We need a power supply for LED screen cabinets: mains in, 5 V out. Mains is 200 to 240 V, 50/60 Hz. The screen draws up to 60 A continuously through three pairs of cables, 20 A a pair, in cabinet air at up to 40 °C. All the cables, mains included, arrive at one end and go under screws. Installers lean on their screwdrivers, so allow 100 N straight down on any terminal. They also need to trim the output by 0.3 V either way with the case shut, to make up for cable drop. We expect to build 50,000 a year.

It has to fit in 290 x 115 x 75 mm, screw heads included, and weigh no more than 1.5 kg. It lies on a flat metal plate that can be reached from both sides. We'll drill the plate to your pattern, but the screws are M3. Other units stand close on both sides, so air can only enter and leave at the two ends.

It's an indoor, built-in unit under IEC 62368-1. Once it's wired, nobody should be able to get a finger (12 mm) to anything live, and the case has to take a 30 N push. If the output is shorted, or the cooling stops, it must protect itself and then come back on its own.

The designer's answer:

## What 300 W at 5 V asks for

The output is 5 V x 60 A = 300 W. Schottky rectifiers drop about 0.5 V, so they alone lose 60 x 0.5 = 30 W. With the transistors, wound parts and copper I estimate 75 W of loss. The trimmer reaches 5.5 V, where the output is 330 W, and 330 + 75 = 405 W. With a tenth to spare for the estimated loss, I rate the input at 450 W; 350 W would be 55 W short. I size the cooling for 75 W.

The other load cases are 100 N on a terminal, 30 N on the case, a shorted output and a stopped air flow.

## Choosing the layout

| Question | Option | Result |
|---|---|---|
| Conversion | 50 Hz transformer | About 3 kg for 300 W; over the mass limit |
| | **Half bridge at 33 kHz** | Its transformer weighs 170 g |
| Cooling | Sealed case, no fan | At the full size limit, top, floor and ends give 0.084 m². At 10 W/m²K, 75 W heats them by 89 K; too hot |
| | 80 mm fan | Higher than the 75 mm limit |
| | **60 mm fan, blowing out at the end away from the cables** | Fits a 65 mm case |
| Frame | Closed tube, board slid in from an end | The heat paste wipes off along the wall |
| | **Open frame and separate cover** | The board drops in beside the wall and moves the last 0.5 mm sideways |
| Hot devices | Heat sinks standing on the board | Take board area and leave the case wall unused |
| | **Spreader screwed to the long wall** | Heat leaves by the fins and by the wall |

The frame is a floor, one full-height long wall, a fan wall and a 21 mm lip on the far side. The cover supplies the top and the rest of the far side.

## Voltages across the converter

At 240 V the bus peaks at 240 x 1.414 = 339 V, under the transistors' 400 V. At 200 V half the bus is 141 V. The 39 : 3 winding turns that into 10.9 V, against about 6 V for the highest output plus the diode drop. The rectifiers see 2 x 170 x 3/39 = 26 V at 240 V and are rated at 45 V.

## Getting heat out of four devices

Two transistors and two rectifiers, all TO-247, press through an insulating pad onto a 105 mm finned spreader. Each pair shares a steel bar, one M3 screw and two disc springs in series. At 0.22 N m the screw pulls 0.22 / (0.2 x 0.003) = 367 N, so about 180 N a device. The springs are then 0.30 mm down, so a 0.04 mm set in the pad loses only about an eighth of the force.

The pad goes from 0.50 to 0.42 mm. Over a 15.9 x 21 mm back at 3 W/mK that is 0.42 K/W, or 6 K at 15 W.

Three countersunk screws draw the spreader to the wall. They end 0.5 mm short of the pad. A 110 °C thermal switch lies between the lowest fins, over the rectifiers, and stops the converter if the air flow fails.

## Air from end to end, fingers out

Carrying 75 W away at a 15 K rise takes 75 / (1.2 x 1005 x 15) = 4.1 l/s. Air enters over the terminals by thirteen 4 x 27 mm slots, about 1,360 mm². The grille opens about 1,150 mm², part of it in front of the fan's hub, and no opening in it is wider than 5.8 mm. The inlet flange is folded outward at its foot and stops 2.5 mm from the terminal strip.

## A board that survives the screwdriver

Nine terminals carry live, neutral, earth and three each of minus and plus. At 20 A a terminal they are inside their 25 A rating. Eight riveted posts hold the board, two of them beside the heavy main transformer. Two closed posts prop the strip and take the rear mounting screws from below, so the cable end is held down too. Those screws may enter 6 mm at most.

Leads end 2 mm below the board and 4 mm above a PET sheet on the earthed floor. The board's copper, not drawn here, must keep 2.5 mm between live and neutral and 6 mm from mains to the output side.

At the fan end two feet have a 3.6 mm hole and an 8 x 3.6 mm slot. At the slot's front end an M3 pan head clears the cover's flange by 0.2 mm; further back it would meet it, so the plate's holes must be drilled true.

## Materials and processes at 50,000 a year

| Piece | Material | Process and what it asks |
|---|---|---|
| Chassis | Aluminium 5052-H32, 1.52 mm | Progressive die; bends at one thickness, reliefs at the feet, the grille dish's slope between the slot rings |
| Cover | Stainless 430, 0.61 mm | Progressive die from bright strip under film; 0.8 mm bends, open corners |
| Circuit board | FR4, 1.6 mm, 3 oz copper | Drilled, etched, masked, soldered |
| Heat spreader | Aluminium 6063-T6 | Sawn extrusion; one section, five like threads |
| Clamp bars (2) | Steel S235, 3.04 mm | Blanked, tumbled, zinc-plated; hole wider than the thickness |
| Thermal pad | Filled silicone, 0.5 mm | Die-cut |
| Insulating sheet | PET, 0.5 mm | Die-cut |

Aluminium suits the chassis because its wall spreads heat. It also saves mass: about 50,000 mm² x 1.52 mm x 2.7 g/cm³ is 0.21 kg, and steel of that thickness would add 0.4 kg.

Bought parts include the fan, terminal strip with guard, semiconductors, wound parts, thermal switch, posts, springs and screws.

## Closing the case

The cover's lip stands on the spreader and two bent tabs stand on the floor's lip, so it is supported before any screw goes in. Two catches spring into windows in the long wall. One screw in the fan wall and two in the far side stop it sliding and bond it to earth. Their tapped collars give 2.8 mm of thread, where flat sheet would give 1.5 mm. A 6 mm hole in the top leads to the trimmer.

## Order of assembly

1. Rivet the posts into the chassis and lay the sheet over them.
2. On the bench, put pad, switch and devices on the spreader and tighten the bars.
3. Solder that group and the other parts to the board.
4. Paste the spreader, lower the board 0.5 mm off the wall, and draw it home with the three side screws.
5. Screw the board down, with spring washers under the heads.
6. Fit the fan and plug it in.
7. Snap the cover on and drive its screws.

## Check against the brief

| Target | Verdict |
|---|---|
| 290 x 115 x 75 mm | Met: 255 x 103.4 x 65 mm with screw heads |
| 1.5 kg | About 1.1 kg estimated; to be weighed |
| 5 V, 60 A, 200 to 240 V | Ratios and ratings allow it; to be tested |
| 40 °C air | Spreader estimated 58 K above the air, so 98 °C, 12 K under the switch; to be tested |
| Trim by 0.3 V, case shut | Access met; 4.5 to 5.5 V calculated, to be tested |
| 100 N on a terminal | Board estimated to bend 0.35 mm at the live terminal, with 4 mm below its lead; to be tested |
| 30 N on the case | Top centre, as a plate held at its edges: 0.0165 x 30 x 101² / 4,160 = 1.2 mm, with 9.8 mm over the main transformer. The rest of the case, inlet flange included, to be tested |
| No finger on live parts once wired | Opening sizes keep a finger out with the terminal guard shut; the largest is a notch 12 mm wide and 10.5 mm high at the foot of the fan wall. To be confirmed with the test finger. Still open: the guard lifts by hand and bares the live screws, so its catch must be changed to one that takes a tool |
| Cables at one end under screws, M3 mounting, air by the ends | Met; the small holes in the long wall may be covered by a neighbour |
| IEC 62368-1 | Missed: a dead controller can put 13 V on the screen. The rest to be tested, insulation and earth bond included |
| Short circuit, stopped cooling | Current limit and thermal switch, both self-resetting; to be tested. Still open: the limit can come too late for the choke and terminals, as said below |
| 50,000 a year | Processes suit it |

Trade-offs I accept, with one exception in the current limit:
- Efficiency is only about 80%, from bipolar transistors and diode rectifiers at 5 V.
- The current limit starts near 71 A, but controller offset can move it by up to 10 A. At 81 A the 75 A choke is overloaded and each output terminal carries 27 A against its 25 A. That part I don't accept: before release the limit must be made adjustable or the offset reduced. The final test must check each unit.
- The fan's supply is unregulated, so its speed follows the mains. The 40 °C test must be run at 200 V, where it turns slowest.
- The terminals' mouths are finger-safe only when wired.
- Some board screws stand close to other parts, and the cover has no lead-in for a robot.
- The head of the cover's front screw stands above the foot's round hole, so the driver for that mounting screw must tilt slightly.

## A dead controller must not overfeed the screen

Overvoltage protection acts through the controller, with no separate crowbar, so if the controller fails, up to 170 x 3/39 = 13 V can reach the 5 V screen and set it alight. The need for a safe output is missed. Before release the supply must get an overvoltage shut-off that works without the controller. Still to be worked out are its trip voltage, above the trimmer's 5.5 V and below what the screen can bear, the way it holds the transistors off, and its place on the board. The model doesn't have this shut-off yet.

design.py (build123d, millimetres) builds the pieces and their assembly, and ends with product, the parts list, where each made piece names the folder of its shop programs. Its other words: bodies: what moves as one, the first standing still; joins: how the copies of a body hold; joints: a tree, each at 0 in the pose drawn; holds_by: the pair that keeps a setting, or hand, or load; cables: drawn only; order: each copy with the way it comes from, and how far; show: about six seconds of the product at work; yearly: how many are made in a year; spec: the ratings, loads, sizes and flows of such a product.

FILE: design.py
"""Enclosed switching power supply, 230 V in, 5 V 60 A out. The fan wall faces -y, the long wall stands at x = 0.
The power devices are clamped to a spreader on the long wall; air comes in over the terminals and leaves through the fan.
It is a built-in unit: the installer screws its floor to a cabinet's metal plate, and grips the cables there."""
from build123d import *

# Case
WIDTH, LENGTH, HEIGHT = 101, 255, 65
T, R = 1.52, 1.52                         # chassis: 16 gauge sheet, inside bend radius
CT, CR = 0.61, 0.8                        # cover: 24 gauge sheet, inside bend radius
BEND, COVER_BEND, CORNER = T + R, CT + CR, 0.8
FRONT, COVER_END = 7, 228                 # outer faces of the fan wall and of the cover's inlet flange
M3, M3_CLEAR, M3_LOOSE, COLLAR_H = 3, 3.4, 3.8, 1.3                 # wall and collar give 2.8 mm of thread

# Floor, feet and fan wall
FLOOR_W, RELIEF, RELIEF_END = 98.5, 2.5, 11
FOOT_X, FOOT_SLOT = (6.7, 93.5), 8
FOOT_Y, FOOT_HOLE = 3.4, 3.6              # so far forward that an M3 pan head goes down in front of the cover
ROOT_X, FAN_WALL_X, FAN_WALL_TOP, NOTCH_TOP = (13.5, 86), (1.8, 99.4), 63.5, 12
FRONT_SCREW = (6.5, 59.8)                 # x, z
LIP_X, LIP_START, LIP_TOP = WIDTH - CT, 15, 21          # the floor's lip on the far side
LIP_SCREWS = [(y, 16) for y in (75, 160)]               # y, z

# Long wall, as y, z
CORNER_HOLES, CORNER_D = [(5, 6.8), (5, 56.5), (241, 56.5)], 3.8
VENTS, VENT_D = [(y, 10.8) for y in (69.6, 101.2, *(152.8 + 7.8 * k for k in range(5)))], 3.5
WINDOWS, WINDOW = [(y, 60.2) for y in (88.6, 205.6)], (6.5, 3)
SCREW_Z, SINK_D, SINK_HOLE = 27.2, 6.3, 4.1             # for ISO 7046 M3
SPREADER_SCREWS = [(112, SCREW_Z), (133.4, SCREW_Z), (162, 24.4)]
SINKS = [*SPREADER_SCREWS, (53, SCREW_Z), (191.6, SCREW_Z)]

# Grille, and the standard 60 x 60 x 15 fan with its holes on a 50 mm square
FAN_X, FAN_Z, FAN_PITCH = 44, 32.5, 50
FAN_SCREWS = [(FAN_X + s * FAN_PITCH / 2, FAN_Z - s * FAN_PITCH / 2) for s in (-1, 1)]
FAN_SINK_D, FAN_SINK_HOLE = 6.6, 5.2
DISH_D, DISH_H = 40.5, 2
RIB, EYE_R, EYE_D = 3.4, 7.4, 5.8
OUTER_SLOTS, INNER_SLOTS = (8, 23.4, 28.1, 1.8), (4, 13.5, 18.7, 2.2)       # count, radii, corner radius
FAN_SIZE, FAN_DEPTH, FAN_BORE, FAN_HUB, FAN_HOLE, BLADES = 60, 15, 57.5, 31, 4.3, 7
STRUT_T, STRUT_ANGLE, LEAD_D = 3.8, 67.5, 1.1
GROOVE_W, GROOVE_H, GROOVE_OPEN = 2.6, 3, 0.6           # the leads lie on the floor of a groove in the first strut, open to one side
CLIP_R, CLIP = (21, 29.5), (1.5, 1.8)     # two clips over it, behind whole metal, hold them off the grille's edges; radii, width and height
SLEEVE_D = 3.4                            # heat-shrink, 0.5 thick: reinforced insulation where the leads cross the mains side

# Cover
COVER_X, COVER_Y = T + 0.1, FRONT - CT
TOP_X0, TOP_X1, TOP_Y0, TOP_Y1 = COVER_X + COVER_BEND, WIDTH - COVER_BEND, COVER_Y + COVER_BEND, COVER_END - COVER_BEND
SHOULDER = HEIGHT - COVER_BEND            # where the top's bends end
SKIRT_Z, EAR_Z, EAR_X, SCALLOP_R = 59.2, 56, (9.5, 12.5), 4.4
SIDE_Z, FLANGE_X, FLANGE_TOP = 3.8, 85.5, 58.9
TRIMMER, TRIMMER_HOLE = (11, 217.5), 6    # a screwdriver reaches the trimmer through the top
HEM_START, HEM_Z = 12, 55.5               # the lip inside the long wall; it stands on the spreader
CATCH_W, CATCH_L, CATCH_ROOT, CATCH_RISE = 5.5, 2.8, 58.9, 35           # lanced into the windows
SEATS, SEAT_W, SEAT_L = (25, 200), 5.5, 3.2             # y, width and reach of two tabs, bent inward, that lie on the floor's lip
SEAT_Z, SEAT_RELIEF, SEAT_WINDOW_H = LIP_TOP + COVER_BEND, 1, 5.5       # where their bends begin; the gap beside them and their windows
INLET_X, INLET_Z, INLET_FOLD = (TOP_X0 + COVER_BEND, TOP_X1 - COVER_BEND), 27, 5      # a fold stiffens its lower edge
INLET_SLOTS, INLET_PITCH, INLET_SLOT, INLET_MID = 13, 7, (27, 4), 46
WING_L, WING_GAP, WING_RELIEF = (5, 20), 0.15, 1        # two wings brace the inlet flange against the top; length below and above
WING_Z = (INLET_Z + COVER_BEND + WING_RELIEF, SHOULDER - WING_RELIEF)   # the ends of their bends

# Board, posts and insulating sheet
BOARD_X, BOARD_Y, BOARD_T, BOARD_HOLE = (4, 97), (27, 253), 1.6, 3.5
POST_D, POST_H, SPIGOT_D, FLARE_D = 6, 8, 4.5, 6        # the shoulder stands on the floor; the knurled spigot is flared into a countersink
EARTH_POSTS = [(72.5, 228), (81, 141)]
POSTS = [*EARTH_POSTS, (9, 75), (92, 31.5), (9, 229), (92, 231), (45, 156), (53, 107.5)]      # the last two carry the main transformer
BLIND_POSTS, BLIND_DEPTH = [(20, 250), (72.5, 250)], 6.5                # they prop the terminal strip, and take the rear M3 mounting screws
DECK, TAIL = POST_H + BOARD_T, BOARD_T + 2              # the board's top face; how far a lead goes down from it
SHEET_T, SHEET_X, SHEET_Y, SHEET_HOLE = 0.5, (3.3, 97), (25, LENGTH), POST_D + 0.4

# Heat path
SPREADER_T, SPREADER_Y, SPREADER_Z, SPREADER_L, SPREADER_SINK = 5, 81, 14, 105, 4
SPREADER_H, FINS, FIN_PITCH, FIN_L, FIN_T, FIN_R = HEM_Z - SPREADER_Z, 3, 6, 10, 2, 0.5       # the fins lie along the air's way
PAD_T, PAD_Z, PAD_SQUEEZE = 0.5, (-2.5, 27), 0.08       # insulating, 3 W/mK; it hangs below the spreader, behind the live legs
BAR_T, BAR_L, BAR_H = 3.04, 42, 14
DISC_D, DISC_BORE, DISC_T, DISC_H = 8, 3.2, 0.5, 0.55   # 0.7 high when free. Two in series give 0.3 mm and 360 N (0.22 N m), 180 N a device
DEVICE_T, DEVICE_W, DEVICE_H, DEVICE_LIFT, LEG_X, LEG_PITCH = 5, 15.9, 21, 5.9, 2.7, 5.45    # TO-247
DEVICE_X = T + SPREADER_T + PAD_T - PAD_SQUEEZE
CLAMP_SCREWS, DEVICE_PITCHES = [(162, 29), (107.5, 26)], (24, 28)       # the transistors keep 4.3 mm of creepage to their screw's hole
RECTIFIERS, TRANSISTORS = [[(DEVICE_X + LEG_X, y + s * pitch / 2) for s in (-1, 1)] for (y, _), pitch in zip(CLAMP_SCREWS, DEVICE_PITCHES)]
SWITCH = (7.3, 20, 3.8)                   # KSD9700, bedded between the lowest fins over the rectifiers
SWITCH_AT = (T + SPREADER_T + SWITCH[0] / 2, CLAMP_SCREWS[0][0], HEM_Z - (FINS - 1) * FIN_PITCH + SWITCH[2] / 2)

# Large parts on the board: where each stands, its leads about that place, and their holes
STRIP_AT, WAYS, WAY_PITCH, STRIP_D, STRIP_H, STRIP_FLOOR, BARRIER = (53.5, 243), 9, 9.5, 15, 17, 9, 1.5
GUARD_T, PLUG_H = 1.2, 10
MAIN_BASE, MAIN_CORE, MAIN_COIL = (42, 32, 3), (42, 15, 42), (29, 31, 28)            # EE42
DRIVE_BASE, DRIVE_CORE, DRIVE_COIL = (16, 19, 2), (5, 19, 16), (13, 13, 10)          # EE19
CHOKE_BASE, CHOKE_D, CHOKE_BORE = (18, 26, 2), 40, 14
MAIN_AT, DRIVE_AT, CHOKE_AT, PLUG_AT, SWITCH_LEADS_AT = (41, 128), (56, 92), (29.5, 178), (62, 75), (68, 124)
DEVICE_PINS = [(0, k * LEG_PITCH) for k in (-1, 0, 1)]
STRIP_PINS = [(k * WAY_PITCH, 0) for k in range(WAYS // 2, -WAYS // 2, -1)]          # L, N, earth, 3 x -V, 3 x +V
MAIN_PITCH, MAIN_ROW = 3.75, 14           # primary in one row; secondary, in threes, and auxiliary winding in the other
MAIN_PINS = [(MAIN_PITCH, -MAIN_ROW), (-MAIN_PITCH, -MAIN_ROW), *[(MAIN_PITCH * k, MAIN_ROW) for k in range(-5, 6)]]
DRIVE_PINS = [*[(-6.5, y) for y in (-8, -5, -2, 5, 8)], *[(6, y) for y in (-6, 0, 6)]]
CHOKE_PINS = [(x, y) for y in (-10, 10) for x in (-5, 0, 5)]
PLUG_PINS = [(-1.25, 0), (1.25, 0)]
DEVICE_HOLE, STRIP_HOLE, MAIN_HOLE, DRIVE_HOLE, CHOKE_HOLE, PLUG_HOLE, LEAD_PLAY = 1.6, 2.4, 2.3, 1, 2.7, 1, 0.3
LEADS = [*[(at, DEVICE_PINS, DEVICE_HOLE) for at in RECTIFIERS + TRANSISTORS], (STRIP_AT, STRIP_PINS, STRIP_HOLE),
         (MAIN_AT, MAIN_PINS, MAIN_HOLE), (DRIVE_AT, DRIVE_PINS, DRIVE_HOLE), (CHOKE_AT, CHOKE_PINS, CHOKE_HOLE),
         (PLUG_AT, PLUG_PINS, PLUG_HOLE), (SWITCH_LEADS_AT, PLUG_PINS, PLUG_HOLE)]

# Screws
BOARD_SCREW_L, COVER_SCREW_L, CLAMP_SCREW_L, SPREADER_SCREW_L, SUNK_HEAD = 6, 4, 14, 6, 5.5
FAN_SCREW_D, FAN_SCREW_L, FAN_SCREW_HEAD = 5, 12, 6.2
WASHER_D, WASHER_BORE, WASHER_T = 5.6, 3.1, 1           # DIN 7980 M3; keeps the earth screws tight as the laminate settles

UP, DOWN = (Align.CENTER, Align.CENTER, Align.MIN), (Align.CENTER, Align.CENTER, Align.MAX)
FAN_WALL, LIP, SKIRT = Plane.XZ.offset(-FRONT), Plane.YZ.offset(LIP_X), Plane.XZ.offset(-COVER_Y)
FAN = FAN_WALL * Pos(FAN_X, FAN_Z, -T)


def span(u0, v0, u1, v1):
    """A rectangle between two corners."""
    return Face.make_rect(abs(u1 - u0), abs(v1 - v0), Plane(((u0 + u1) / 2, (v0 + v1) / 2, 0)))


def bend(plane, length, t, r):
    """A quarter bend about the plane's normal, in its first quadrant."""
    with BuildPart() as p:
        with BuildSketch(plane):
            Circle(r + t)
            Circle(r, mode=Mode.SUBTRACT)
            Rectangle(r + t, r + t, align=Align.MIN, mode=Mode.INTERSECT)
        extrude(amount=length)
    return p.part


def on_wall(y, z):
    """A place on the long wall's outer face, its z axis pointing out."""
    return Location((0, y, z), (0, -90, 0))


def slot_ring(count, r0, r1, corner):
    with BuildSketch() as s:
        Circle(r1)
        Circle(r0, mode=Mode.SUBTRACT)
        with PolarLocations(r1 / 2, count):
            Rectangle(r1 + 1, RIB, mode=Mode.SUBTRACT)
        fillet(s.vertices(), corner)
    return s.sketch


def floor_outline():
    (a, b), edge, root = ROOT_X, LIP_X - BEND, FRONT + BEND
    with BuildSketch() as s:
        Polygon((BEND, 0), (a - RELIEF, 0), (a - RELIEF, RELIEF_END), (a, RELIEF_END), (a, root), (b, root), (b, RELIEF_END),
                (b + RELIEF, RELIEF_END), (b + RELIEF, 0), (FLOOR_W, 0), (FLOOR_W, LIP_START - RELIEF),
                (edge - 1, LIP_START - RELIEF), (edge - 1, LIP_START), (edge, LIP_START), (edge, LENGTH), (BEND, LENGTH), align=None)
        fillet([v for v in s.vertices() if v.Y < 1 and v.X > BEND + 1], CORNER)
    return s.sketch


def fan_wall_outline():
    (a, b), (x0, x1) = ROOT_X, FAN_WALL_X
    with BuildSketch() as s:
        Polygon((a, BEND), (b, BEND), (b, NOTCH_TOP), (x1, NOTCH_TOP), (x1, FAN_WALL_TOP), (x0, FAN_WALL_TOP),
                (x0, NOTCH_TOP), (a, NOTCH_TOP), align=None)
        fillet([v for v in s.vertices() if v.Y > BEND + 1], CORNER)
    return s.sketch


def side_outline(start, top):
    """The long wall or the lip, above its bend."""
    with BuildSketch() as s:
        add(span(start, BEND, LENGTH, top))
        fillet(s.vertices().group_by(Axis.Y)[-1], CORNER)
    return s.sketch


def make_chassis():
    with BuildPart() as p:
        # floor with its two feet
        with BuildSketch():
            add(floor_outline())
            with Locations((FOOT_X[0], FOOT_Y)):
                Circle(FOOT_HOLE / 2, mode=Mode.SUBTRACT)
            with Locations((FOOT_X[1], FOOT_Y + (FOOT_SLOT - FOOT_HOLE) / 2)):
                SlotOverall(FOOT_SLOT, FOOT_HOLE, rotation=90, mode=Mode.SUBTRACT)
        extrude(amount=T)
        with Locations(*[Pos(*at) * Rot(180, 0, 0) for at in POSTS + BLIND_POSTS]):
            CounterSinkHole(SPIGOT_D / 2, FLARE_D / 2, T, 90)
        # long wall
        add(bend(Plane((BEND, LENGTH, BEND), (-1, 0, 0), (0, -1, 0)), LENGTH, T, R))
        with BuildSketch(Plane.YZ):
            add(side_outline(0, HEIGHT))
            with Locations(*CORNER_HOLES):
                Circle(CORNER_D / 2, mode=Mode.SUBTRACT)
            with Locations(*VENTS):
                Circle(VENT_D / 2, mode=Mode.SUBTRACT)
            with Locations(*WINDOWS):
                RectangleRounded(*WINDOW, CORNER, mode=Mode.SUBTRACT)
        extrude(amount=T)
        with Locations(*[on_wall(*at) for at in SINKS]):
            CounterSinkHole(SINK_HOLE / 2, SINK_D / 2, T, 90)
        # lip
        add(bend(Plane((LIP_X - BEND, LIP_START, BEND), (1, 0, 0), (0, 1, 0)), LENGTH - LIP_START, T, R))
        with BuildSketch(LIP):
            add(side_outline(LIP_START, LIP_TOP))
        extrude(amount=-T)
        # fan wall with its dished grille
        add(bend(Plane((ROOT_X[0], FRONT + BEND, BEND), (0, -1, 0), (1, 0, 0)), ROOT_X[1] - ROOT_X[0], T, R))
        with BuildSketch(FAN_WALL):
            add(fan_wall_outline())
        extrude(amount=-T)
        for depth, mode in ((0, Mode.ADD), (T, Mode.SUBTRACT)):
            with Locations(FAN_WALL * Pos(FAN_X, FAN_Z, -depth)):
                Cone(DISH_D / 2 + DISH_H, DISH_D / 2, DISH_H, align=UP, mode=mode)
        with BuildSketch(FAN_WALL.offset(-T)):
            with Locations((FAN_X, FAN_Z)):
                add([slot_ring(*OUTER_SLOTS), slot_ring(*INNER_SLOTS)])
                with PolarLocations(EYE_R, 4):
                    Circle(EYE_D / 2)
        extrude(amount=T + DISH_H, mode=Mode.SUBTRACT)
        with Locations(*[FAN_WALL * Pos(*at) for at in FAN_SCREWS]):
            CounterSinkHole(FAN_SINK_HOLE / 2, FAN_SINK_D / 2, T, 90)
        # tapped collars
        with Locations(FAN_WALL * Pos(*FRONT_SCREW), *[LIP * Pos(*at) for at in LIP_SCREWS]):
            Cylinder((M3 + T) / 2, T + COLLAR_H, align=DOWN)
            Hole(M3 / 2, T + COLLAR_H)
    return p.part


def skirt_outline():
    """The cover's edge over the fan wall: an ear for its screw, and scallops round the fan's upper holes."""
    with BuildSketch() as s:
        Polygon((TOP_X0, SHOULDER), (TOP_X0, EAR_Z), (EAR_X[0], EAR_Z), (EAR_X[1], SKIRT_Z), (WIDTH, SKIRT_Z), (WIDTH, SHOULDER), align=None)
        with Locations((FAN_X, FAN_Z + FAN_PITCH / 2)), GridLocations(FAN_PITCH, 0, 2, 1):
            Circle(SCALLOP_R, mode=Mode.SUBTRACT)
        fillet([v for v in s.vertices() if v.Y < SHOULDER - 1 or v.X > TOP_X1], CORNER)
    return s.sketch


def wing_outline():
    """A wing of the inlet flange, as y, z; its upper edge butts under the top."""
    (low, high), top = WING_Z, HEIGHT - CT - WING_GAP
    with BuildSketch() as s:
        Polygon((TOP_Y1, low), (TOP_Y1, top), (TOP_Y1 - WING_L[1], top), (TOP_Y1 - WING_L[1], high - WING_L[0]), (TOP_Y1 - WING_L[0], low), align=None)
        fillet([v for v in s.vertices() if v.X < TOP_Y1 - 1], CORNER)
    return s.sketch


def seat_window():
    """Round a seat, about the start of its bend; a relief runs past the bend on each side."""
    with BuildSketch() as s:
        with Locations((0, SEAT_RELIEF - SEAT_WINDOW_H / 2)):
            RectangleRounded(SEAT_W + 2 * SEAT_RELIEF, SEAT_WINDOW_H, CORNER)
        add(span(-SEAT_W / 2, 0, SEAT_W / 2, SEAT_RELIEF), mode=Mode.SUBTRACT)
    return s.sketch


def make_cover():
    with BuildPart() as p:
        with BuildSketch(Plane.XY.offset(HEIGHT)):
            add(span(TOP_X0, TOP_Y0, TOP_X1, TOP_Y1))
            with Locations(TRIMMER):
                Circle(TRIMMER_HOLE / 2, mode=Mode.SUBTRACT)
        extrude(amount=-CT)
        # far side with its two seats, and its flange round the fan wall
        add(bend(Plane((TOP_X1, TOP_Y1, SHOULDER), (1, 0, 0), (0, -1, 0)), TOP_Y1 - TOP_Y0, CT, CR))
        with BuildSketch(Plane.YZ.offset(WIDTH)):
            add(span(TOP_Y0, SIDE_Z, TOP_Y1, SHOULDER))
            with Locations(*LIP_SCREWS):
                Circle(M3_LOOSE / 2, mode=Mode.SUBTRACT)
            with Locations(*[(y, SEAT_Z) for y in SEATS]):
                add(seat_window(), mode=Mode.SUBTRACT)
        extrude(amount=-CT)
        for y in SEATS:
            add(bend(Plane((TOP_X1, y - SEAT_W / 2, SEAT_Z), (1, 0, 0), (0, 1, 0)), SEAT_W, CT, CR))
            with BuildSketch(Plane.XY.offset(LIP_TOP)):
                add(span(WIDTH - SEAT_L, y - SEAT_W / 2, TOP_X1, y + SEAT_W / 2))
            extrude(amount=CT)
        add(bend(Plane((TOP_X1, TOP_Y0, SIDE_Z), (0, -1, 0), (0, 0, 1)), FLANGE_TOP - SIDE_Z, CT, CR))
        with BuildSketch(SKIRT):
            add(span(FLANGE_X, SIDE_Z, TOP_X1, FLANGE_TOP))
        extrude(amount=-CT)
        # skirt
        add(bend(Plane((TOP_X1, TOP_Y0, SHOULDER), (0, -1, 0), (-1, 0, 0)), TOP_X1 - TOP_X0, CT, CR))
        with BuildSketch(SKIRT):
            add(skirt_outline())
            with Locations(FRONT_SCREW):
                Circle(M3_LOOSE / 2, mode=Mode.SUBTRACT)
        extrude(amount=-CT)
        # slotted inlet flange, which also keeps fingers off the board
        add(bend(Plane((INLET_X[0], TOP_Y1, SHOULDER), (0, 1, 0), (1, 0, 0)), INLET_X[1] - INLET_X[0], CT, CR))
        with BuildSketch(Plane.XZ.offset(-COVER_END)):
            add(span(INLET_X[0], INLET_Z + COVER_BEND, INLET_X[1], SHOULDER))
            with Locations((sum(INLET_X) / 2, INLET_MID)), GridLocations(INLET_PITCH, 0, INLET_SLOTS, 1):
                SlotOverall(*INLET_SLOT, rotation=90, mode=Mode.SUBTRACT)
        extrude(amount=CT)
        # its fold and its wings
        add(bend(Plane((INLET_X[0], COVER_END + CR, INLET_Z + COVER_BEND), (0, -1, 0), (1, 0, 0)), INLET_X[1] - INLET_X[0], CT, CR))
        with BuildSketch(Plane.XY.offset(INLET_Z)):
            add(span(INLET_X[0], COVER_END + CR, INLET_X[1], COVER_END + INLET_FOLD))
            fillet(vertices().group_by(Axis.Y)[-1], CORNER)
        extrude(amount=CT)
        for x, start, face in zip(INLET_X, ((0, 1, 0), (1, 0, 0)), (TOP_X0, TOP_X1 - CT)):
            add(bend(Plane((x, TOP_Y1, WING_Z[0]), start, (0, 0, 1)), WING_Z[1] - WING_Z[0], CT, CR))
            with BuildSketch(Plane.YZ.offset(face)):
                add(wing_outline())
            extrude(amount=CT)
        # lip inside the long wall, with two lanced catches
        add(bend(Plane((TOP_X0, HEM_START, SHOULDER), (-1, 0, 0), (0, 1, 0)), TOP_Y1 - HEM_START, CT, CR))
        with BuildSketch(Plane.YZ.offset(COVER_X)):
            add(span(HEM_START, HEM_Z, TOP_Y1, SHOULDER))
            with Locations(*[(y, CATCH_ROOT + CATCH_L / 2) for y, _ in WINDOWS]):
                Rectangle(CATCH_W, CATCH_L, mode=Mode.SUBTRACT)
        extrude(amount=CT)
        with Locations(*[Location((COVER_X + CT / 2, y, CATCH_ROOT), (0, -CATCH_RISE, 0)) for y, _ in WINDOWS]):
            Box(CT, CATCH_W, CATCH_L, align=UP)
    return p.part


def finned_section():
    with BuildSketch() as s:
        add(span(0, 0, SPREADER_T, SPREADER_H))
        with Locations(*[(SPREADER_T, SPREADER_H - k * FIN_PITCH) for k in range(FINS)]):
            Rectangle(FIN_L, FIN_T, align=(Align.MIN, Align.MAX))
        fillet(s.vertices(), FIN_R)
    return s.sketch


def on_spreader(places):
    """Places on the long wall, measured from the spreader's lower front corner."""
    return [(y - SPREADER_Y, z - SPREADER_Z) for y, z in places]


def make_heat_spreader():
    with BuildPart() as p:
        with BuildSketch(Plane.XZ):
            add(finned_section())
        extrude(amount=-SPREADER_L)
        with Locations(*[on_wall(*at) for at in on_spreader(SPREADER_SCREWS + CLAMP_SCREWS)]):
            CounterSinkHole(M3 / 2, SPREADER_SINK / 2, SPREADER_T, 90)
    return p.part

def make_thermal_pad():
    with BuildPart() as p:
        with BuildSketch():
            add(span(0, PAD_Z[0], SPREADER_L, PAD_Z[1]))
            fillet(vertices(), 1)
            with Locations(*on_spreader(CLAMP_SCREWS)):
                Circle(M3_CLEAR / 2, mode=Mode.SUBTRACT)
        extrude(amount=PAD_T)
    return p.part

def make_clamp_bar():
    with BuildPart() as p:
        with BuildSketch():
            RectangleRounded(BAR_L, BAR_H, 2)
            Circle(M3_CLEAR / 2, mode=Mode.SUBTRACT)
        extrude(amount=BAR_T)
    return p.part


def make_insulating_sheet():
    with BuildPart() as p:
        with BuildSketch():
            add(span(SHEET_X[0], SHEET_Y[0], SHEET_X[1], SHEET_Y[1]))
            fillet(vertices(), 2)
            with Locations(*POSTS, *BLIND_POSTS):
                Circle(SHEET_HOLE / 2, mode=Mode.SUBTRACT)
        extrude(amount=SHEET_T)
    return p.part


def make_board():
    with BuildPart() as p:
        with BuildSketch():
            add(span(BOARD_X[0], BOARD_Y[0], BOARD_X[1], BOARD_Y[1]))
            with Locations(*POSTS):
                Circle(BOARD_HOLE / 2, mode=Mode.SUBTRACT)
            for at, pins, hole in LEADS:
                with Locations(at), Locations(*pins):
                    Circle(hole / 2, mode=Mode.SUBTRACT)
        extrude(amount=BOARD_T)
    return p.part


# Bought parts. Those on the board stand on z = 0.
def leads(pins, hole, top=0):
    with BuildPart() as p:
        with Locations(*[(x, y, -TAIL) for x, y in pins]):
            Cylinder((hole - LEAD_PLAY) / 2, TAIL + top, align=UP)
    return p.part


def make_device():
    """TO-247, its metal back toward -x."""
    with BuildPart() as p:
        with Locations((DEVICE_T / 2 - LEG_X, 0, DEVICE_LIFT)):
            Box(DEVICE_T, DEVICE_W, DEVICE_H, align=UP)
        with Locations(Location((0, 0, DEVICE_LIFT + DEVICE_H - 6.2), (0, 90, 0))):
            Hole(1.8)
        with Locations(*[(x, y, -TAIL) for x, y in DEVICE_PINS]):
            Box(0.6, 1.2, TAIL + DEVICE_LIFT, align=UP)
    return p.part


def make_transformer(base, core, coil, pins, hole):
    """Upright ferrite core and coil, both taped, on the bobbin's base."""
    with BuildPart() as p:
        Box(*base, align=UP)
        with Locations((0, 0, base[2])):
            Box(*core, align=UP)
        with BuildSketch(Plane.XY.offset(base[2] + core[2] / 2)):
            RectangleRounded(*coil[:2], coil[0] / 4)
        extrude(amount=coil[2] / 2, both=True)
        add(leads(pins, hole))
    return p.part


def make_choke():
    """Wound iron powder ring, standing on a base."""
    centre = CHOKE_D / 2 + 1
    with BuildPart() as p:
        with BuildSketch(Plane.XY.offset(centre)):
            with Locations((0, (CHOKE_D + CHOKE_BORE) / 4)):
                RectangleRounded(CHOKE_BASE[0], (CHOKE_D - CHOKE_BORE) / 2, 4)
        revolve(axis=Axis((0, 0, centre), (1, 0, 0)))
        Box(*CHOKE_BASE, align=UP)
        add(leads(CHOKE_PINS, CHOKE_HOLE, 7))
    return p.part


def make_thermal_switch():
    with BuildPart() as p:
        Box(*SWITCH)
        fillet(p.edges().filter_by(Axis.Y), 1)
    return p.part


def make_fan_plug():
    """Two-way header of 2.5 mm pitch with the fan's plug in it."""
    with BuildPart() as p:
        Box(7.4, 5.8, 7, align=UP)
        Box(5.7, 4, PLUG_H, align=UP)
        add(leads(PLUG_PINS, PLUG_HOLE))
    return p.part


def make_terminal_block():
    """Barrier strip of 9.5 mm pitch; the wires come in from +y."""
    with BuildPart() as p:
        Box(WAYS * WAY_PITCH + BARRIER, STRIP_D, STRIP_H, align=UP)
        with Locations(*[(x, BARRIER, STRIP_FLOOR) for x, _ in STRIP_PINS]):
            Box(WAY_PITCH - BARRIER, STRIP_D, STRIP_H, align=UP, mode=Mode.SUBTRACT)
        with Locations(*STRIP_PINS):
            Hole((STRIP_HOLE - LEAD_PLAY) / 2)
    return p.part


def cross(size, depth):
    """A cross recess below z = 0."""
    with BuildPart() as p:
        Cone(size / 8, size / 2, depth, align=DOWN)
        with BuildSketch():
            Rectangle(size, size / 4.5)
            Rectangle(size / 4.5, size)
        extrude(amount=-depth, mode=Mode.INTERSECT)
    return p.part


def make_terminal():
    """One way of the strip: solder pin, contact plate, square washer and M4 screw."""
    with BuildPart() as p:
        add(leads([(0, 0)], STRIP_HOLE, STRIP_FLOOR))
        with Locations((0, 0, STRIP_FLOOR)):
            Box(7.6, 8, 2, align=UP)
            Cylinder(3.5, 4.8, align=UP)
        fillet(p.edges().sort_by(Axis.Z)[-1], 1.2)
        add(Pos(0, 0, STRIP_FLOOR + 4.8) * cross(4.2, 2), mode=Mode.SUBTRACT)
    return p.part


def make_terminal_guard():
    """Clear flap that lies on the barriers and turns on the strip's rear edge."""
    # its pivots and its catch are the strip's own, and are not drawn
    with BuildPart() as p:
        with BuildSketch(Plane.YZ):
            add(span(-STRIP_D / 2, STRIP_H, STRIP_D / 2, STRIP_H + GUARD_T))
        extrude(amount=(WAYS * WAY_PITCH + BARRIER) / 2, both=True)
    return p.part


def make_fan_frame():
    """The outlet face, with the motor's struts, lies on z = 0."""
    with BuildPart() as p:
        with BuildSketch():
            RectangleRounded(FAN_SIZE, FAN_SIZE, 4)
        extrude(amount=-FAN_DEPTH)
        chamfer(p.edges().group_by(Axis.Z)[-1], 0.4)
        Hole(FAN_BORE / 2)
        with GridLocations(FAN_PITCH, FAN_PITCH, 2, 2):
            Hole(FAN_HOLE / 2)
        with BuildSketch():
            Circle(FAN_HUB / 2)
            with PolarLocations(FAN_BORE / 4, 4, STRUT_ANGLE):
                Rectangle(FAN_BORE / 2 + 1, 3.6)
        extrude(amount=-STRUT_T)
        with PolarLocations(FAN_HUB / 2 + 10, 1, STRUT_ANGLE), Locations((0, GROOVE_OPEN / 2)):
            Box(20, GROOVE_W + GROOVE_OPEN, GROOVE_H, align=DOWN, mode=Mode.SUBTRACT)
        for radius in CLIP_R:
            with PolarLocations(radius, 1, STRUT_ANGLE):
                Box(CLIP[0], GROOVE_W, CLIP[1], align=DOWN)
        Cylinder(4, FAN_DEPTH - 4, align=DOWN)
    return p.part


def make_fan_rotor():
    depth = FAN_DEPTH - STRUT_T - 1.5
    with BuildPart() as p:
        with Locations((0, 0, -STRUT_T - 0.7)):
            Cylinder(FAN_HUB / 2, depth, align=DOWN)
            Hole(4.1, FAN_DEPTH - 4 - STRUT_T - 0.6)
        blade = span(FAN_HUB / 2 - 1, -1.2, FAN_BORE / 2 - 0.8, 1.2).face()
        with PolarLocations(0, BLADES):
            add(Pos(0, 0, -STRUT_T - 1.2) * Solid.extrude_linear_with_rotation(blade, (0, 0, 0), (0, 0, 1 - depth), 42))
    return p.part


def make_pan_screw(length):
    """ISO 7045 M3."""
    with BuildPart() as p:
        Cylinder(2.8, 2.4, align=UP)
        fillet(p.edges().sort_by(Axis.Z)[-1], 1.3)
        Cylinder(M3 / 2, length, align=DOWN)
        add(Pos(0, 0, 2.4) * cross(3.2, 1.7), mode=Mode.SUBTRACT)
    return p.part


def make_sunk_screw(d, length, head, sink):
    """Countersunk, with a cross recess; its top lies flush in a 90 degree sink of that diameter."""
    rim = (sink - head) / 2
    with BuildPart() as p:
        with BuildSketch(Plane.XZ):
            Polygon((0, 0), (0, -length), (d / 2, -length), (d / 2, (d - sink) / 2), (head / 2, -rim), (head / 2, 0), align=None)
        revolve(axis=Axis.Z)
        add(cross(0.6 * head, 1.7), mode=Mode.SUBTRACT)
    return p.part


def make_spring_washer():
    """Split ring, pressed flat."""
    with BuildPart() as p:
        with BuildSketch():
            Circle(WASHER_D / 2)
            Circle(WASHER_BORE / 2, mode=Mode.SUBTRACT)
            Rectangle(WASHER_D, 0.3, align=(Align.MIN, Align.CENTER), mode=Mode.SUBTRACT)
        extrude(amount=WASHER_T)
    return p.part


def make_disc_spring():
    """As pressed; its inner rim lies on z = 0."""
    with BuildPart() as p:
        with BuildSketch(Plane.XZ):
            Polygon((DISC_BORE / 2, 0), (DISC_D / 2, DISC_H - DISC_T), (DISC_D / 2, DISC_H), (DISC_BORE / 2, DISC_T), align=None)
        revolve(axis=Axis.Z)
    return p.part


def make_post(depth):
    """Rivet standoff as set, tapped so deep from the floor's underside."""
    with BuildPart() as p:
        Cone(FLARE_D / 2, SPIGOT_D / 2, (FLARE_D - SPIGOT_D) / 2, align=UP)
        Cylinder(SPIGOT_D / 2, T, align=UP)
        with Locations((0, 0, T)):
            Cylinder(POST_D / 2, POST_H - T, align=UP)
        Cylinder(M3 / 2, depth, align=UP, mode=Mode.SUBTRACT)
    return p.part


if __name__ == "__main__":
    device, terminal, bar, disc, washer = make_device(), make_terminal(), make_clamp_bar(), make_disc_spring(), make_spring_washer()
    post, blind_post = make_post(POST_H), make_post(BLIND_DEPTH)
    board_screw, cover_screw, clamp_screw = make_pan_screw(BOARD_SCREW_L), make_pan_screw(COVER_SCREW_L), make_pan_screw(CLAMP_SCREW_L)
    spreader_screw = make_sunk_screw(M3, SPREADER_SCREW_L, SUNK_HEAD, SINK_D)
    fan_screw = make_sunk_screw(FAN_SCREW_D, FAN_SCREW_L, FAN_SCREW_HEAD, FAN_SINK_D)
    strip, clamps = Pos(*STRIP_AT, DECK), [Plane.YZ * Pos(*at, DEVICE_X + DEVICE_T) for at in CLAMP_SCREWS]
    pair = [Pos(0, 0, BAR_T), Location((0, 0, BAR_T + 2 * DISC_H), (180, 0, 0))]
    assembly = Compound(children=[
        Location() * make_chassis(),  # Chassis-1
        Location() * make_cover(),  # Cover-1
        *[Pos(*at) * post for at in POSTS],  # Post
        *[Pos(*at) * blind_post for at in BLIND_POSTS],  # Blind post
        Pos(0, 0, T) * make_insulating_sheet(),  # Insulating sheet-1
        Pos(0, 0, POST_H) * make_board(),  # Circuit board-1
        *[Pos(*at, DECK) * washer for at in POSTS],  # Spring washer
        *[Pos(*at, DECK + WASHER_T) * board_screw for at in POSTS],  # Board screw
        *[Pos(*at, DECK) * device for at in RECTIFIERS],  # Rectifier
        *[Pos(*at, DECK) * device for at in TRANSISTORS],  # Power transistor
        Pos(*MAIN_AT, DECK) * make_transformer(MAIN_BASE, MAIN_CORE, MAIN_COIL, MAIN_PINS, MAIN_HOLE),  # Main transformer-1
        Pos(*DRIVE_AT, DECK) * make_transformer(DRIVE_BASE, DRIVE_CORE, DRIVE_COIL, DRIVE_PINS, DRIVE_HOLE),  # Drive transformer-1
        Pos(*CHOKE_AT, DECK) * make_choke(),  # Output choke-1
        Pos(*PLUG_AT, DECK) * make_fan_plug(),  # Fan connector-1
        strip * make_terminal_block(),  # Terminal block-1
        *[strip * Pos(*at) * terminal for at in STRIP_PINS],  # Terminal
        strip * make_terminal_guard(),  # Terminal guard-1
        Pos(T, SPREADER_Y, SPREADER_Z) * make_heat_spreader(),  # Heat spreader-1
        Plane.YZ * Pos(SPREADER_Y, SPREADER_Z, T + SPREADER_T) * make_thermal_pad(),  # Thermal pad-1
        Pos(*SWITCH_AT) * make_thermal_switch(),  # Thermal switch-1
        *[clamp * bar for clamp in clamps],  # Clamp bar
        *[clamp * place * disc for place in pair for clamp in clamps],  # Disc spring
        *[clamp * Pos(0, 0, BAR_T + 2 * DISC_H) * clamp_screw for clamp in clamps],  # Clamp screw
        *[on_wall(*at) * spreader_screw for at in SPREADER_SCREWS],  # Spreader screw
        FAN * make_fan_frame(),  # Fan frame-1
        FAN * make_fan_rotor(),  # Fan rotor-1
        *[FAN_WALL * Pos(*at) * fan_screw for at in FAN_SCREWS],  # Fan screw
        SKIRT * Pos(*FRONT_SCREW) * cover_screw,  # Cover screw-1
        *[LIP * Pos(*at, CT) * cover_screw for at in LIP_SCREWS],  # Cover screw
    ])


def copies(name, count):
    return [f"{name}-{k + 1}" for k in range(count)]


def thread(male, d, pitch, start, end):
    return {"male": male, "d": d, "pitch": pitch, "from": start, "to": end}


def sunk_screw(name, d, pitch, length, sink):
    return {"bought": name, "material": "steel", "finish": "nickel", "threads": [thread(True, d, pitch, [0, 0, (d - sink) / 2], [0, 0, -length])]}


def post_unit(name, depth):
    return {"bought": name, "material": "steel", "finish": "zinc steel", "set": True, "threads": [thread(False, M3, 0.5, [0, 0, 0], [0, 0, depth])]}


def sleeve_way(aside=0):
    """From behind the fan's frame, over the bulk capacitors, and down to the plug."""
    (x, y), top = PLUG_AT, FAN_Z + FAN_SIZE / 2
    return [["case", [x - 5 + aside, BOARD_Y[0] + 1, top - 0.5], [0, 1, -0.1]], ["case", [x - 1 + aside, y - 15, top - 4], [0, 1, -0.4]],
            ["case", [x + aside, y, DECK + PLUG_H + 4], [0, 0, -1]]]


def fan_lead(finish, pin):
    """From the motor along its strut, under the clips, over the frame, and through the sleeve into the plug."""
    out, side = Vector(1, 0, 0).rotate(Axis.Y, -STRUT_ANGLE), LEAD_D / 2 if pin[0] > 0 else -LEAD_D / 2
    axis = Vector(FAN_X, FRONT + T + GROOVE_H - LEAD_D / 2, FAN_Z) + out.rotate(Axis.Y, 90) * side
    rim, over, plug = axis + out * (FAN_SIZE / 2 + 2.5), FAN_Z + FAN_SIZE / 2 + 0.9, Vector(*PLUG_AT, DECK + PLUG_H) + Vector(pin)
    return {"d": LEAD_D, "finish": finish, "through": [
        ["case", axis + out * FAN_HUB / 2, out], ["case", rim, out], ["case", [rim.X + 0.6, rim.Y + 2, over], [0, 1, 0]],
        ["case", [rim.X + 0.6, FRONT + T + FAN_DEPTH, over], [0, 1, 0]], *sleeve_way(side), ["case", plug, [0, 0, -1]]]}


def switch_lead(pin):
    """Out of the fins, behind the main transformer, and down into the board beside the controller."""
    (x, y, z), (end_x, end_y), aside = SWITCH_AT, SWITCH_LEADS_AT, pin[0]
    return {"d": LEAD_D, "finish": "white rubber", "through": [
        ["case", [x + aside, y - SWITCH[1] / 2, z], [0, -1, 0]], ["case", [x + 6, y - 14 + aside, z], [1, 0, 0]],
        ["case", [end_x - 8, y - 14 + aside, z - 6], [1, 0, -0.3]], ["case", [end_x + aside, end_y, DECK + 8], [0, 0, -1]],
        ["case", [end_x + aside, end_y, DECK], [0, 0, -1]]]}


FAN_UNIT = "fan 60 x 60 x 15, 12 V 3 W, ball bearing, with sleeved leads"
STRIP_UNIT = "barrier terminal strip with guard, 9 ways, 9.5 mm pitch, M4, 300 V 25 A"
DEVICES, RIVETED = copies("Rectifier", 2) + copies("Power transistor", 2), copies("Post", len(POSTS)) + copies("Blind post", len(BLIND_POSTS))
SOLDERED = ["Main transformer-1", "Drive transformer-1", "Output choke-1", "Fan connector-1"]
ABOVE, INSIDE = {"from": [0, 0, 1], "travel": 75}, {"from": [1, 0, 0], "travel": 20}

product = {
    "name": "Switching power supply 5 V 60 A",
    "yearly": 50000,
    "pieces": {
        "Chassis": {"folder": "chassis", "material": "aluminium 5052-H32", "finish": "aluminium"},
        "Cover": {"folder": "cover", "material": "stainless steel 430", "finish": "chrome"},        # the look of the mirror-bright strip; it has no coat
        "Circuit board": {"folder": "board", "material": "FR4", "finish": "green"},
        "Insulating sheet": {"folder": "insulating_sheet", "material": "PET", "finish": "white plastic"},
        "Heat spreader": {"folder": "heat_spreader", "material": "aluminium 6063-T6", "finish": "aluminium"},
        "Thermal pad": {"folder": "thermal_pad", "material": "silicone", "finish": "grey rubber"},      # ceramic-filled, on glass cloth
        "Clamp bar": {"folder": "clamp_bar", "material": "mild steel S235", "finish": "zinc steel"},
        "Post": post_unit("rivet standoff M3, 6 x 8, knurled spigot 4.5", POST_H),
        "Blind post": post_unit("blind rivet standoff M3, 6 x 8, knurled spigot 4.5", BLIND_DEPTH),
        "Board screw": {"bought": "ISO7045 M3x6"},
        "Spring washer": {"bought": "DIN7980 M3 spring lock washer", "material": "spring steel", "finish": "zinc steel"},
        "Cover screw": {"bought": "ISO7045 M3x4", "finish": "nickel"},
        "Clamp screw": {"bought": "ISO7045 M3x14"},
        "Disc spring": {"bought": "disc spring 8 x 3.2 x 0.5, free height 0.7", "material": "spring steel", "finish": "blackened steel"},
        "Spreader screw": sunk_screw("ISO7046 M3x6 countersunk cross-head screw", M3, 0.5, SPREADER_SCREW_L, SINK_D),
        "Fan screw": sunk_screw("fan screw 5 x 12, countersunk cross-head, thread-forming", FAN_SCREW_D, -1.6, FAN_SCREW_L, FAN_SINK_D),
        "Fan frame": {"bought": FAN_UNIT, "material": "PBT-GF30 V0", "finish": "black plastic", "grams": 25},
        "Fan rotor": {"bought": FAN_UNIT, "material": "PBT-GF30 V0", "finish": "black plastic", "grams": 15},
        # Header and plug are one piece here; the plug is on the fan's lead, and goes in after the fan's screws
        "Fan connector": {"bought": "XH header and plug, 2 ways, 2.5 mm", "material": "PA6 V0", "finish": "white plastic", "grams": 1},
        "Terminal block": {"bought": STRIP_UNIT, "material": "PBT-GF30 V0", "finish": "black plastic", "grams": 20},
        # Each terminal is a brass contact with a steel clamping screw and washer, drawn as one
        "Terminal": {"bought": STRIP_UNIT, "material": "brass C260", "finish": "nickel", "grams": 2.5},
        "Terminal guard": {"bought": STRIP_UNIT, "material": "PC V0", "finish": "clear", "grams": 2},
        "Rectifier": {"bought": "Schottky rectifier MBR6045, TO-247, 45 V 60 A", "finish": "black plastic", "grams": 6},
        "Power transistor": {"bought": "NPN switching transistor STW13009, TO-247, 400 V 12 A", "finish": "black plastic", "grams": 6},
        "Thermal switch": {"bought": "thermal switch KSD9700, 110 C, normally open, insulated case", "finish": "white plastic", "grams": 2},
        "Main transformer": {"bought": "ferrite transformer EE42, 39 : 3+3 : 5+5 turns, 33 kHz, taped core", "finish": "yellow plastic", "grams": 170},
        "Drive transformer": {"bought": "base drive transformer EE19, 22+22 : 9 : 9 : 2 turns", "finish": "yellow plastic", "grams": 10},
        "Output choke": {"bought": "ring core choke 6 uH 75 A, 3 x 2.4 mm enamelled wire", "finish": "#b5622d paint", "grams": 95},
    },
    "bodies": {"case": ["Chassis-1"], "rotor": ["Fan rotor-1"], "guard": ["Terminal guard-1"]},
    "joins": [*[[post, "Chassis-1", "stake"] for post in RIVETED],
              *[[part, "Circuit board-1", "solder"] for part in DEVICES + SOLDERED + copies("Terminal", WAYS)],
              ["Main transformer-1", "Circuit board-1", "glue"], ["Output choke-1", "Circuit board-1", "glue"],
              ["Thermal switch-1", "Heat spreader-1", "glue"],          # heat-conducting silicone
              # The sheet lies on double-sided tape, the pad has an adhesive back, and heat paste lies between spreader and wall
              ["Insulating sheet-1", "Chassis-1", "glue"], ["Thermal pad-1", "Heat spreader-1", "glue"]],
    "joints": [{"name": "fan", "type": "hinge", "on": "case", "moves": "rotor", "at": [FAN_X, FRONT, FAN_Z], "axis": [0, 1, 0]},
               {"name": "guard", "type": "hinge", "on": "case", "moves": "guard", "range": [0, 105], "holds_by": "hand",      # stays open past upright
                "at": [STRIP_AT[0], STRIP_AT[1] - STRIP_D / 2, DECK + STRIP_H], "axis": [1, 0, 0]}],
    "cables": [fan_lead("red rubber", PLUG_PINS[0]), fan_lead("black rubber", PLUG_PINS[1]),
               {"d": SLEEVE_D, "finish": "black rubber", "through": sleeve_way()}, *[switch_lead(pin) for pin in PLUG_PINS]],
    "order": [
        {"put": ["Chassis-1"]},
        {"put": RIVETED, **ABOVE},
        {"put": ["Insulating sheet-1"], **ABOVE},
        # The devices are clamped on the bench, in a jig that sets their height and pitch, and are soldered afterwards
        {"group": "sink", "steps": [{"put": ["Heat spreader-1"]}, {"put": ["Thermal pad-1", "Thermal switch-1"], **INSIDE}, {"put": DEVICES, **INSIDE},
                                    {"put": copies("Clamp bar", 2), **INSIDE}, {"put": ["Disc spring-1", "Disc spring-2"], **INSIDE},
                                    {"put": ["Disc spring-3", "Disc spring-4"], **INSIDE}, {"put": copies("Clamp screw", 2), **INSIDE}]},
        {"group": "board", "steps": [{"put": ["Circuit board-1"]}, {"put": ["@sink"], **ABOVE}, {"put": SOLDERED, **ABOVE},
                                     {"put": ["Terminal block-1", *copies("Terminal", WAYS), "Terminal guard-1"], **ABOVE}]},
        # The board goes down with the pasted spreader clear of the wall, is drawn to the wall, and only then screwed to its posts
        {"put": ["@board"], "path": [[0.5, 0, 0], [0, 0, 75]]},
        {"put": copies("Spreader screw", len(SPREADER_SCREWS)), "from": [-1, 0, 0], "travel": 20},
        {"put": copies("Spring washer", len(POSTS)), **ABOVE},
        {"put": copies("Board screw", len(POSTS)), **ABOVE},
        {"put": ["Fan frame-1", "Fan rotor-1"], **ABOVE},
        {"put": copies("Fan screw", 2), "from": [0, -1, 0], "travel": 20},
        {"put": ["Cover-1"], "path": [[2, 0, 0], [0, 0, 70]]},
        {"put": ["Cover screw-1"], "from": [0, -1, 0], "travel": 20},
        {"put": ["Cover screw-2", "Cover screw-3"], "from": [1, 0, 0], "travel": 20}],
    "show": [{"move": {"guard": 105}, "seconds": 1}, {"move": {"guard": 0}, "seconds": 1}, {"light": True, "seconds": 0.5},
             {"move": {"fan": 2880}, "seconds": 3.5, "steady": True}],

    # 450 W in for up to 330 W out. The size leaves out the screw heads; the terminals' mouths are finger-safe only when wired
    "spec": {"size": [WIDTH, LENGTH, HEIGHT], "volts": 230, "watts": 450, "ip": 20,
             "loads": [{"on": "Terminal block-1", "newtons": 100, "way": [0, 0, -1]},           # a screwdriver
                       {"on": "Cover-1", "newtons": 30, "way": [0, 0, -1], "at": [WIDTH / 2, COVER_END / 2, HEIGHT]},      # IEC 62368-1, built in
                       *[{"on": "Cover-1", "newtons": 30, "way": [0, -1, 0], "at": [x, COVER_END, WING_Z[0]]}      # a finger on the inlet flange
                         for x in (sum(INLET_X) / 2, INLET_X[1])]],
             "flows": [{"of": "air", "in": [sum(INLET_X) / 2, COVER_END - 6, INLET_MID], "out": [FAN_X + 14, FRONT + 1, FAN_Z - 14]}]},
}
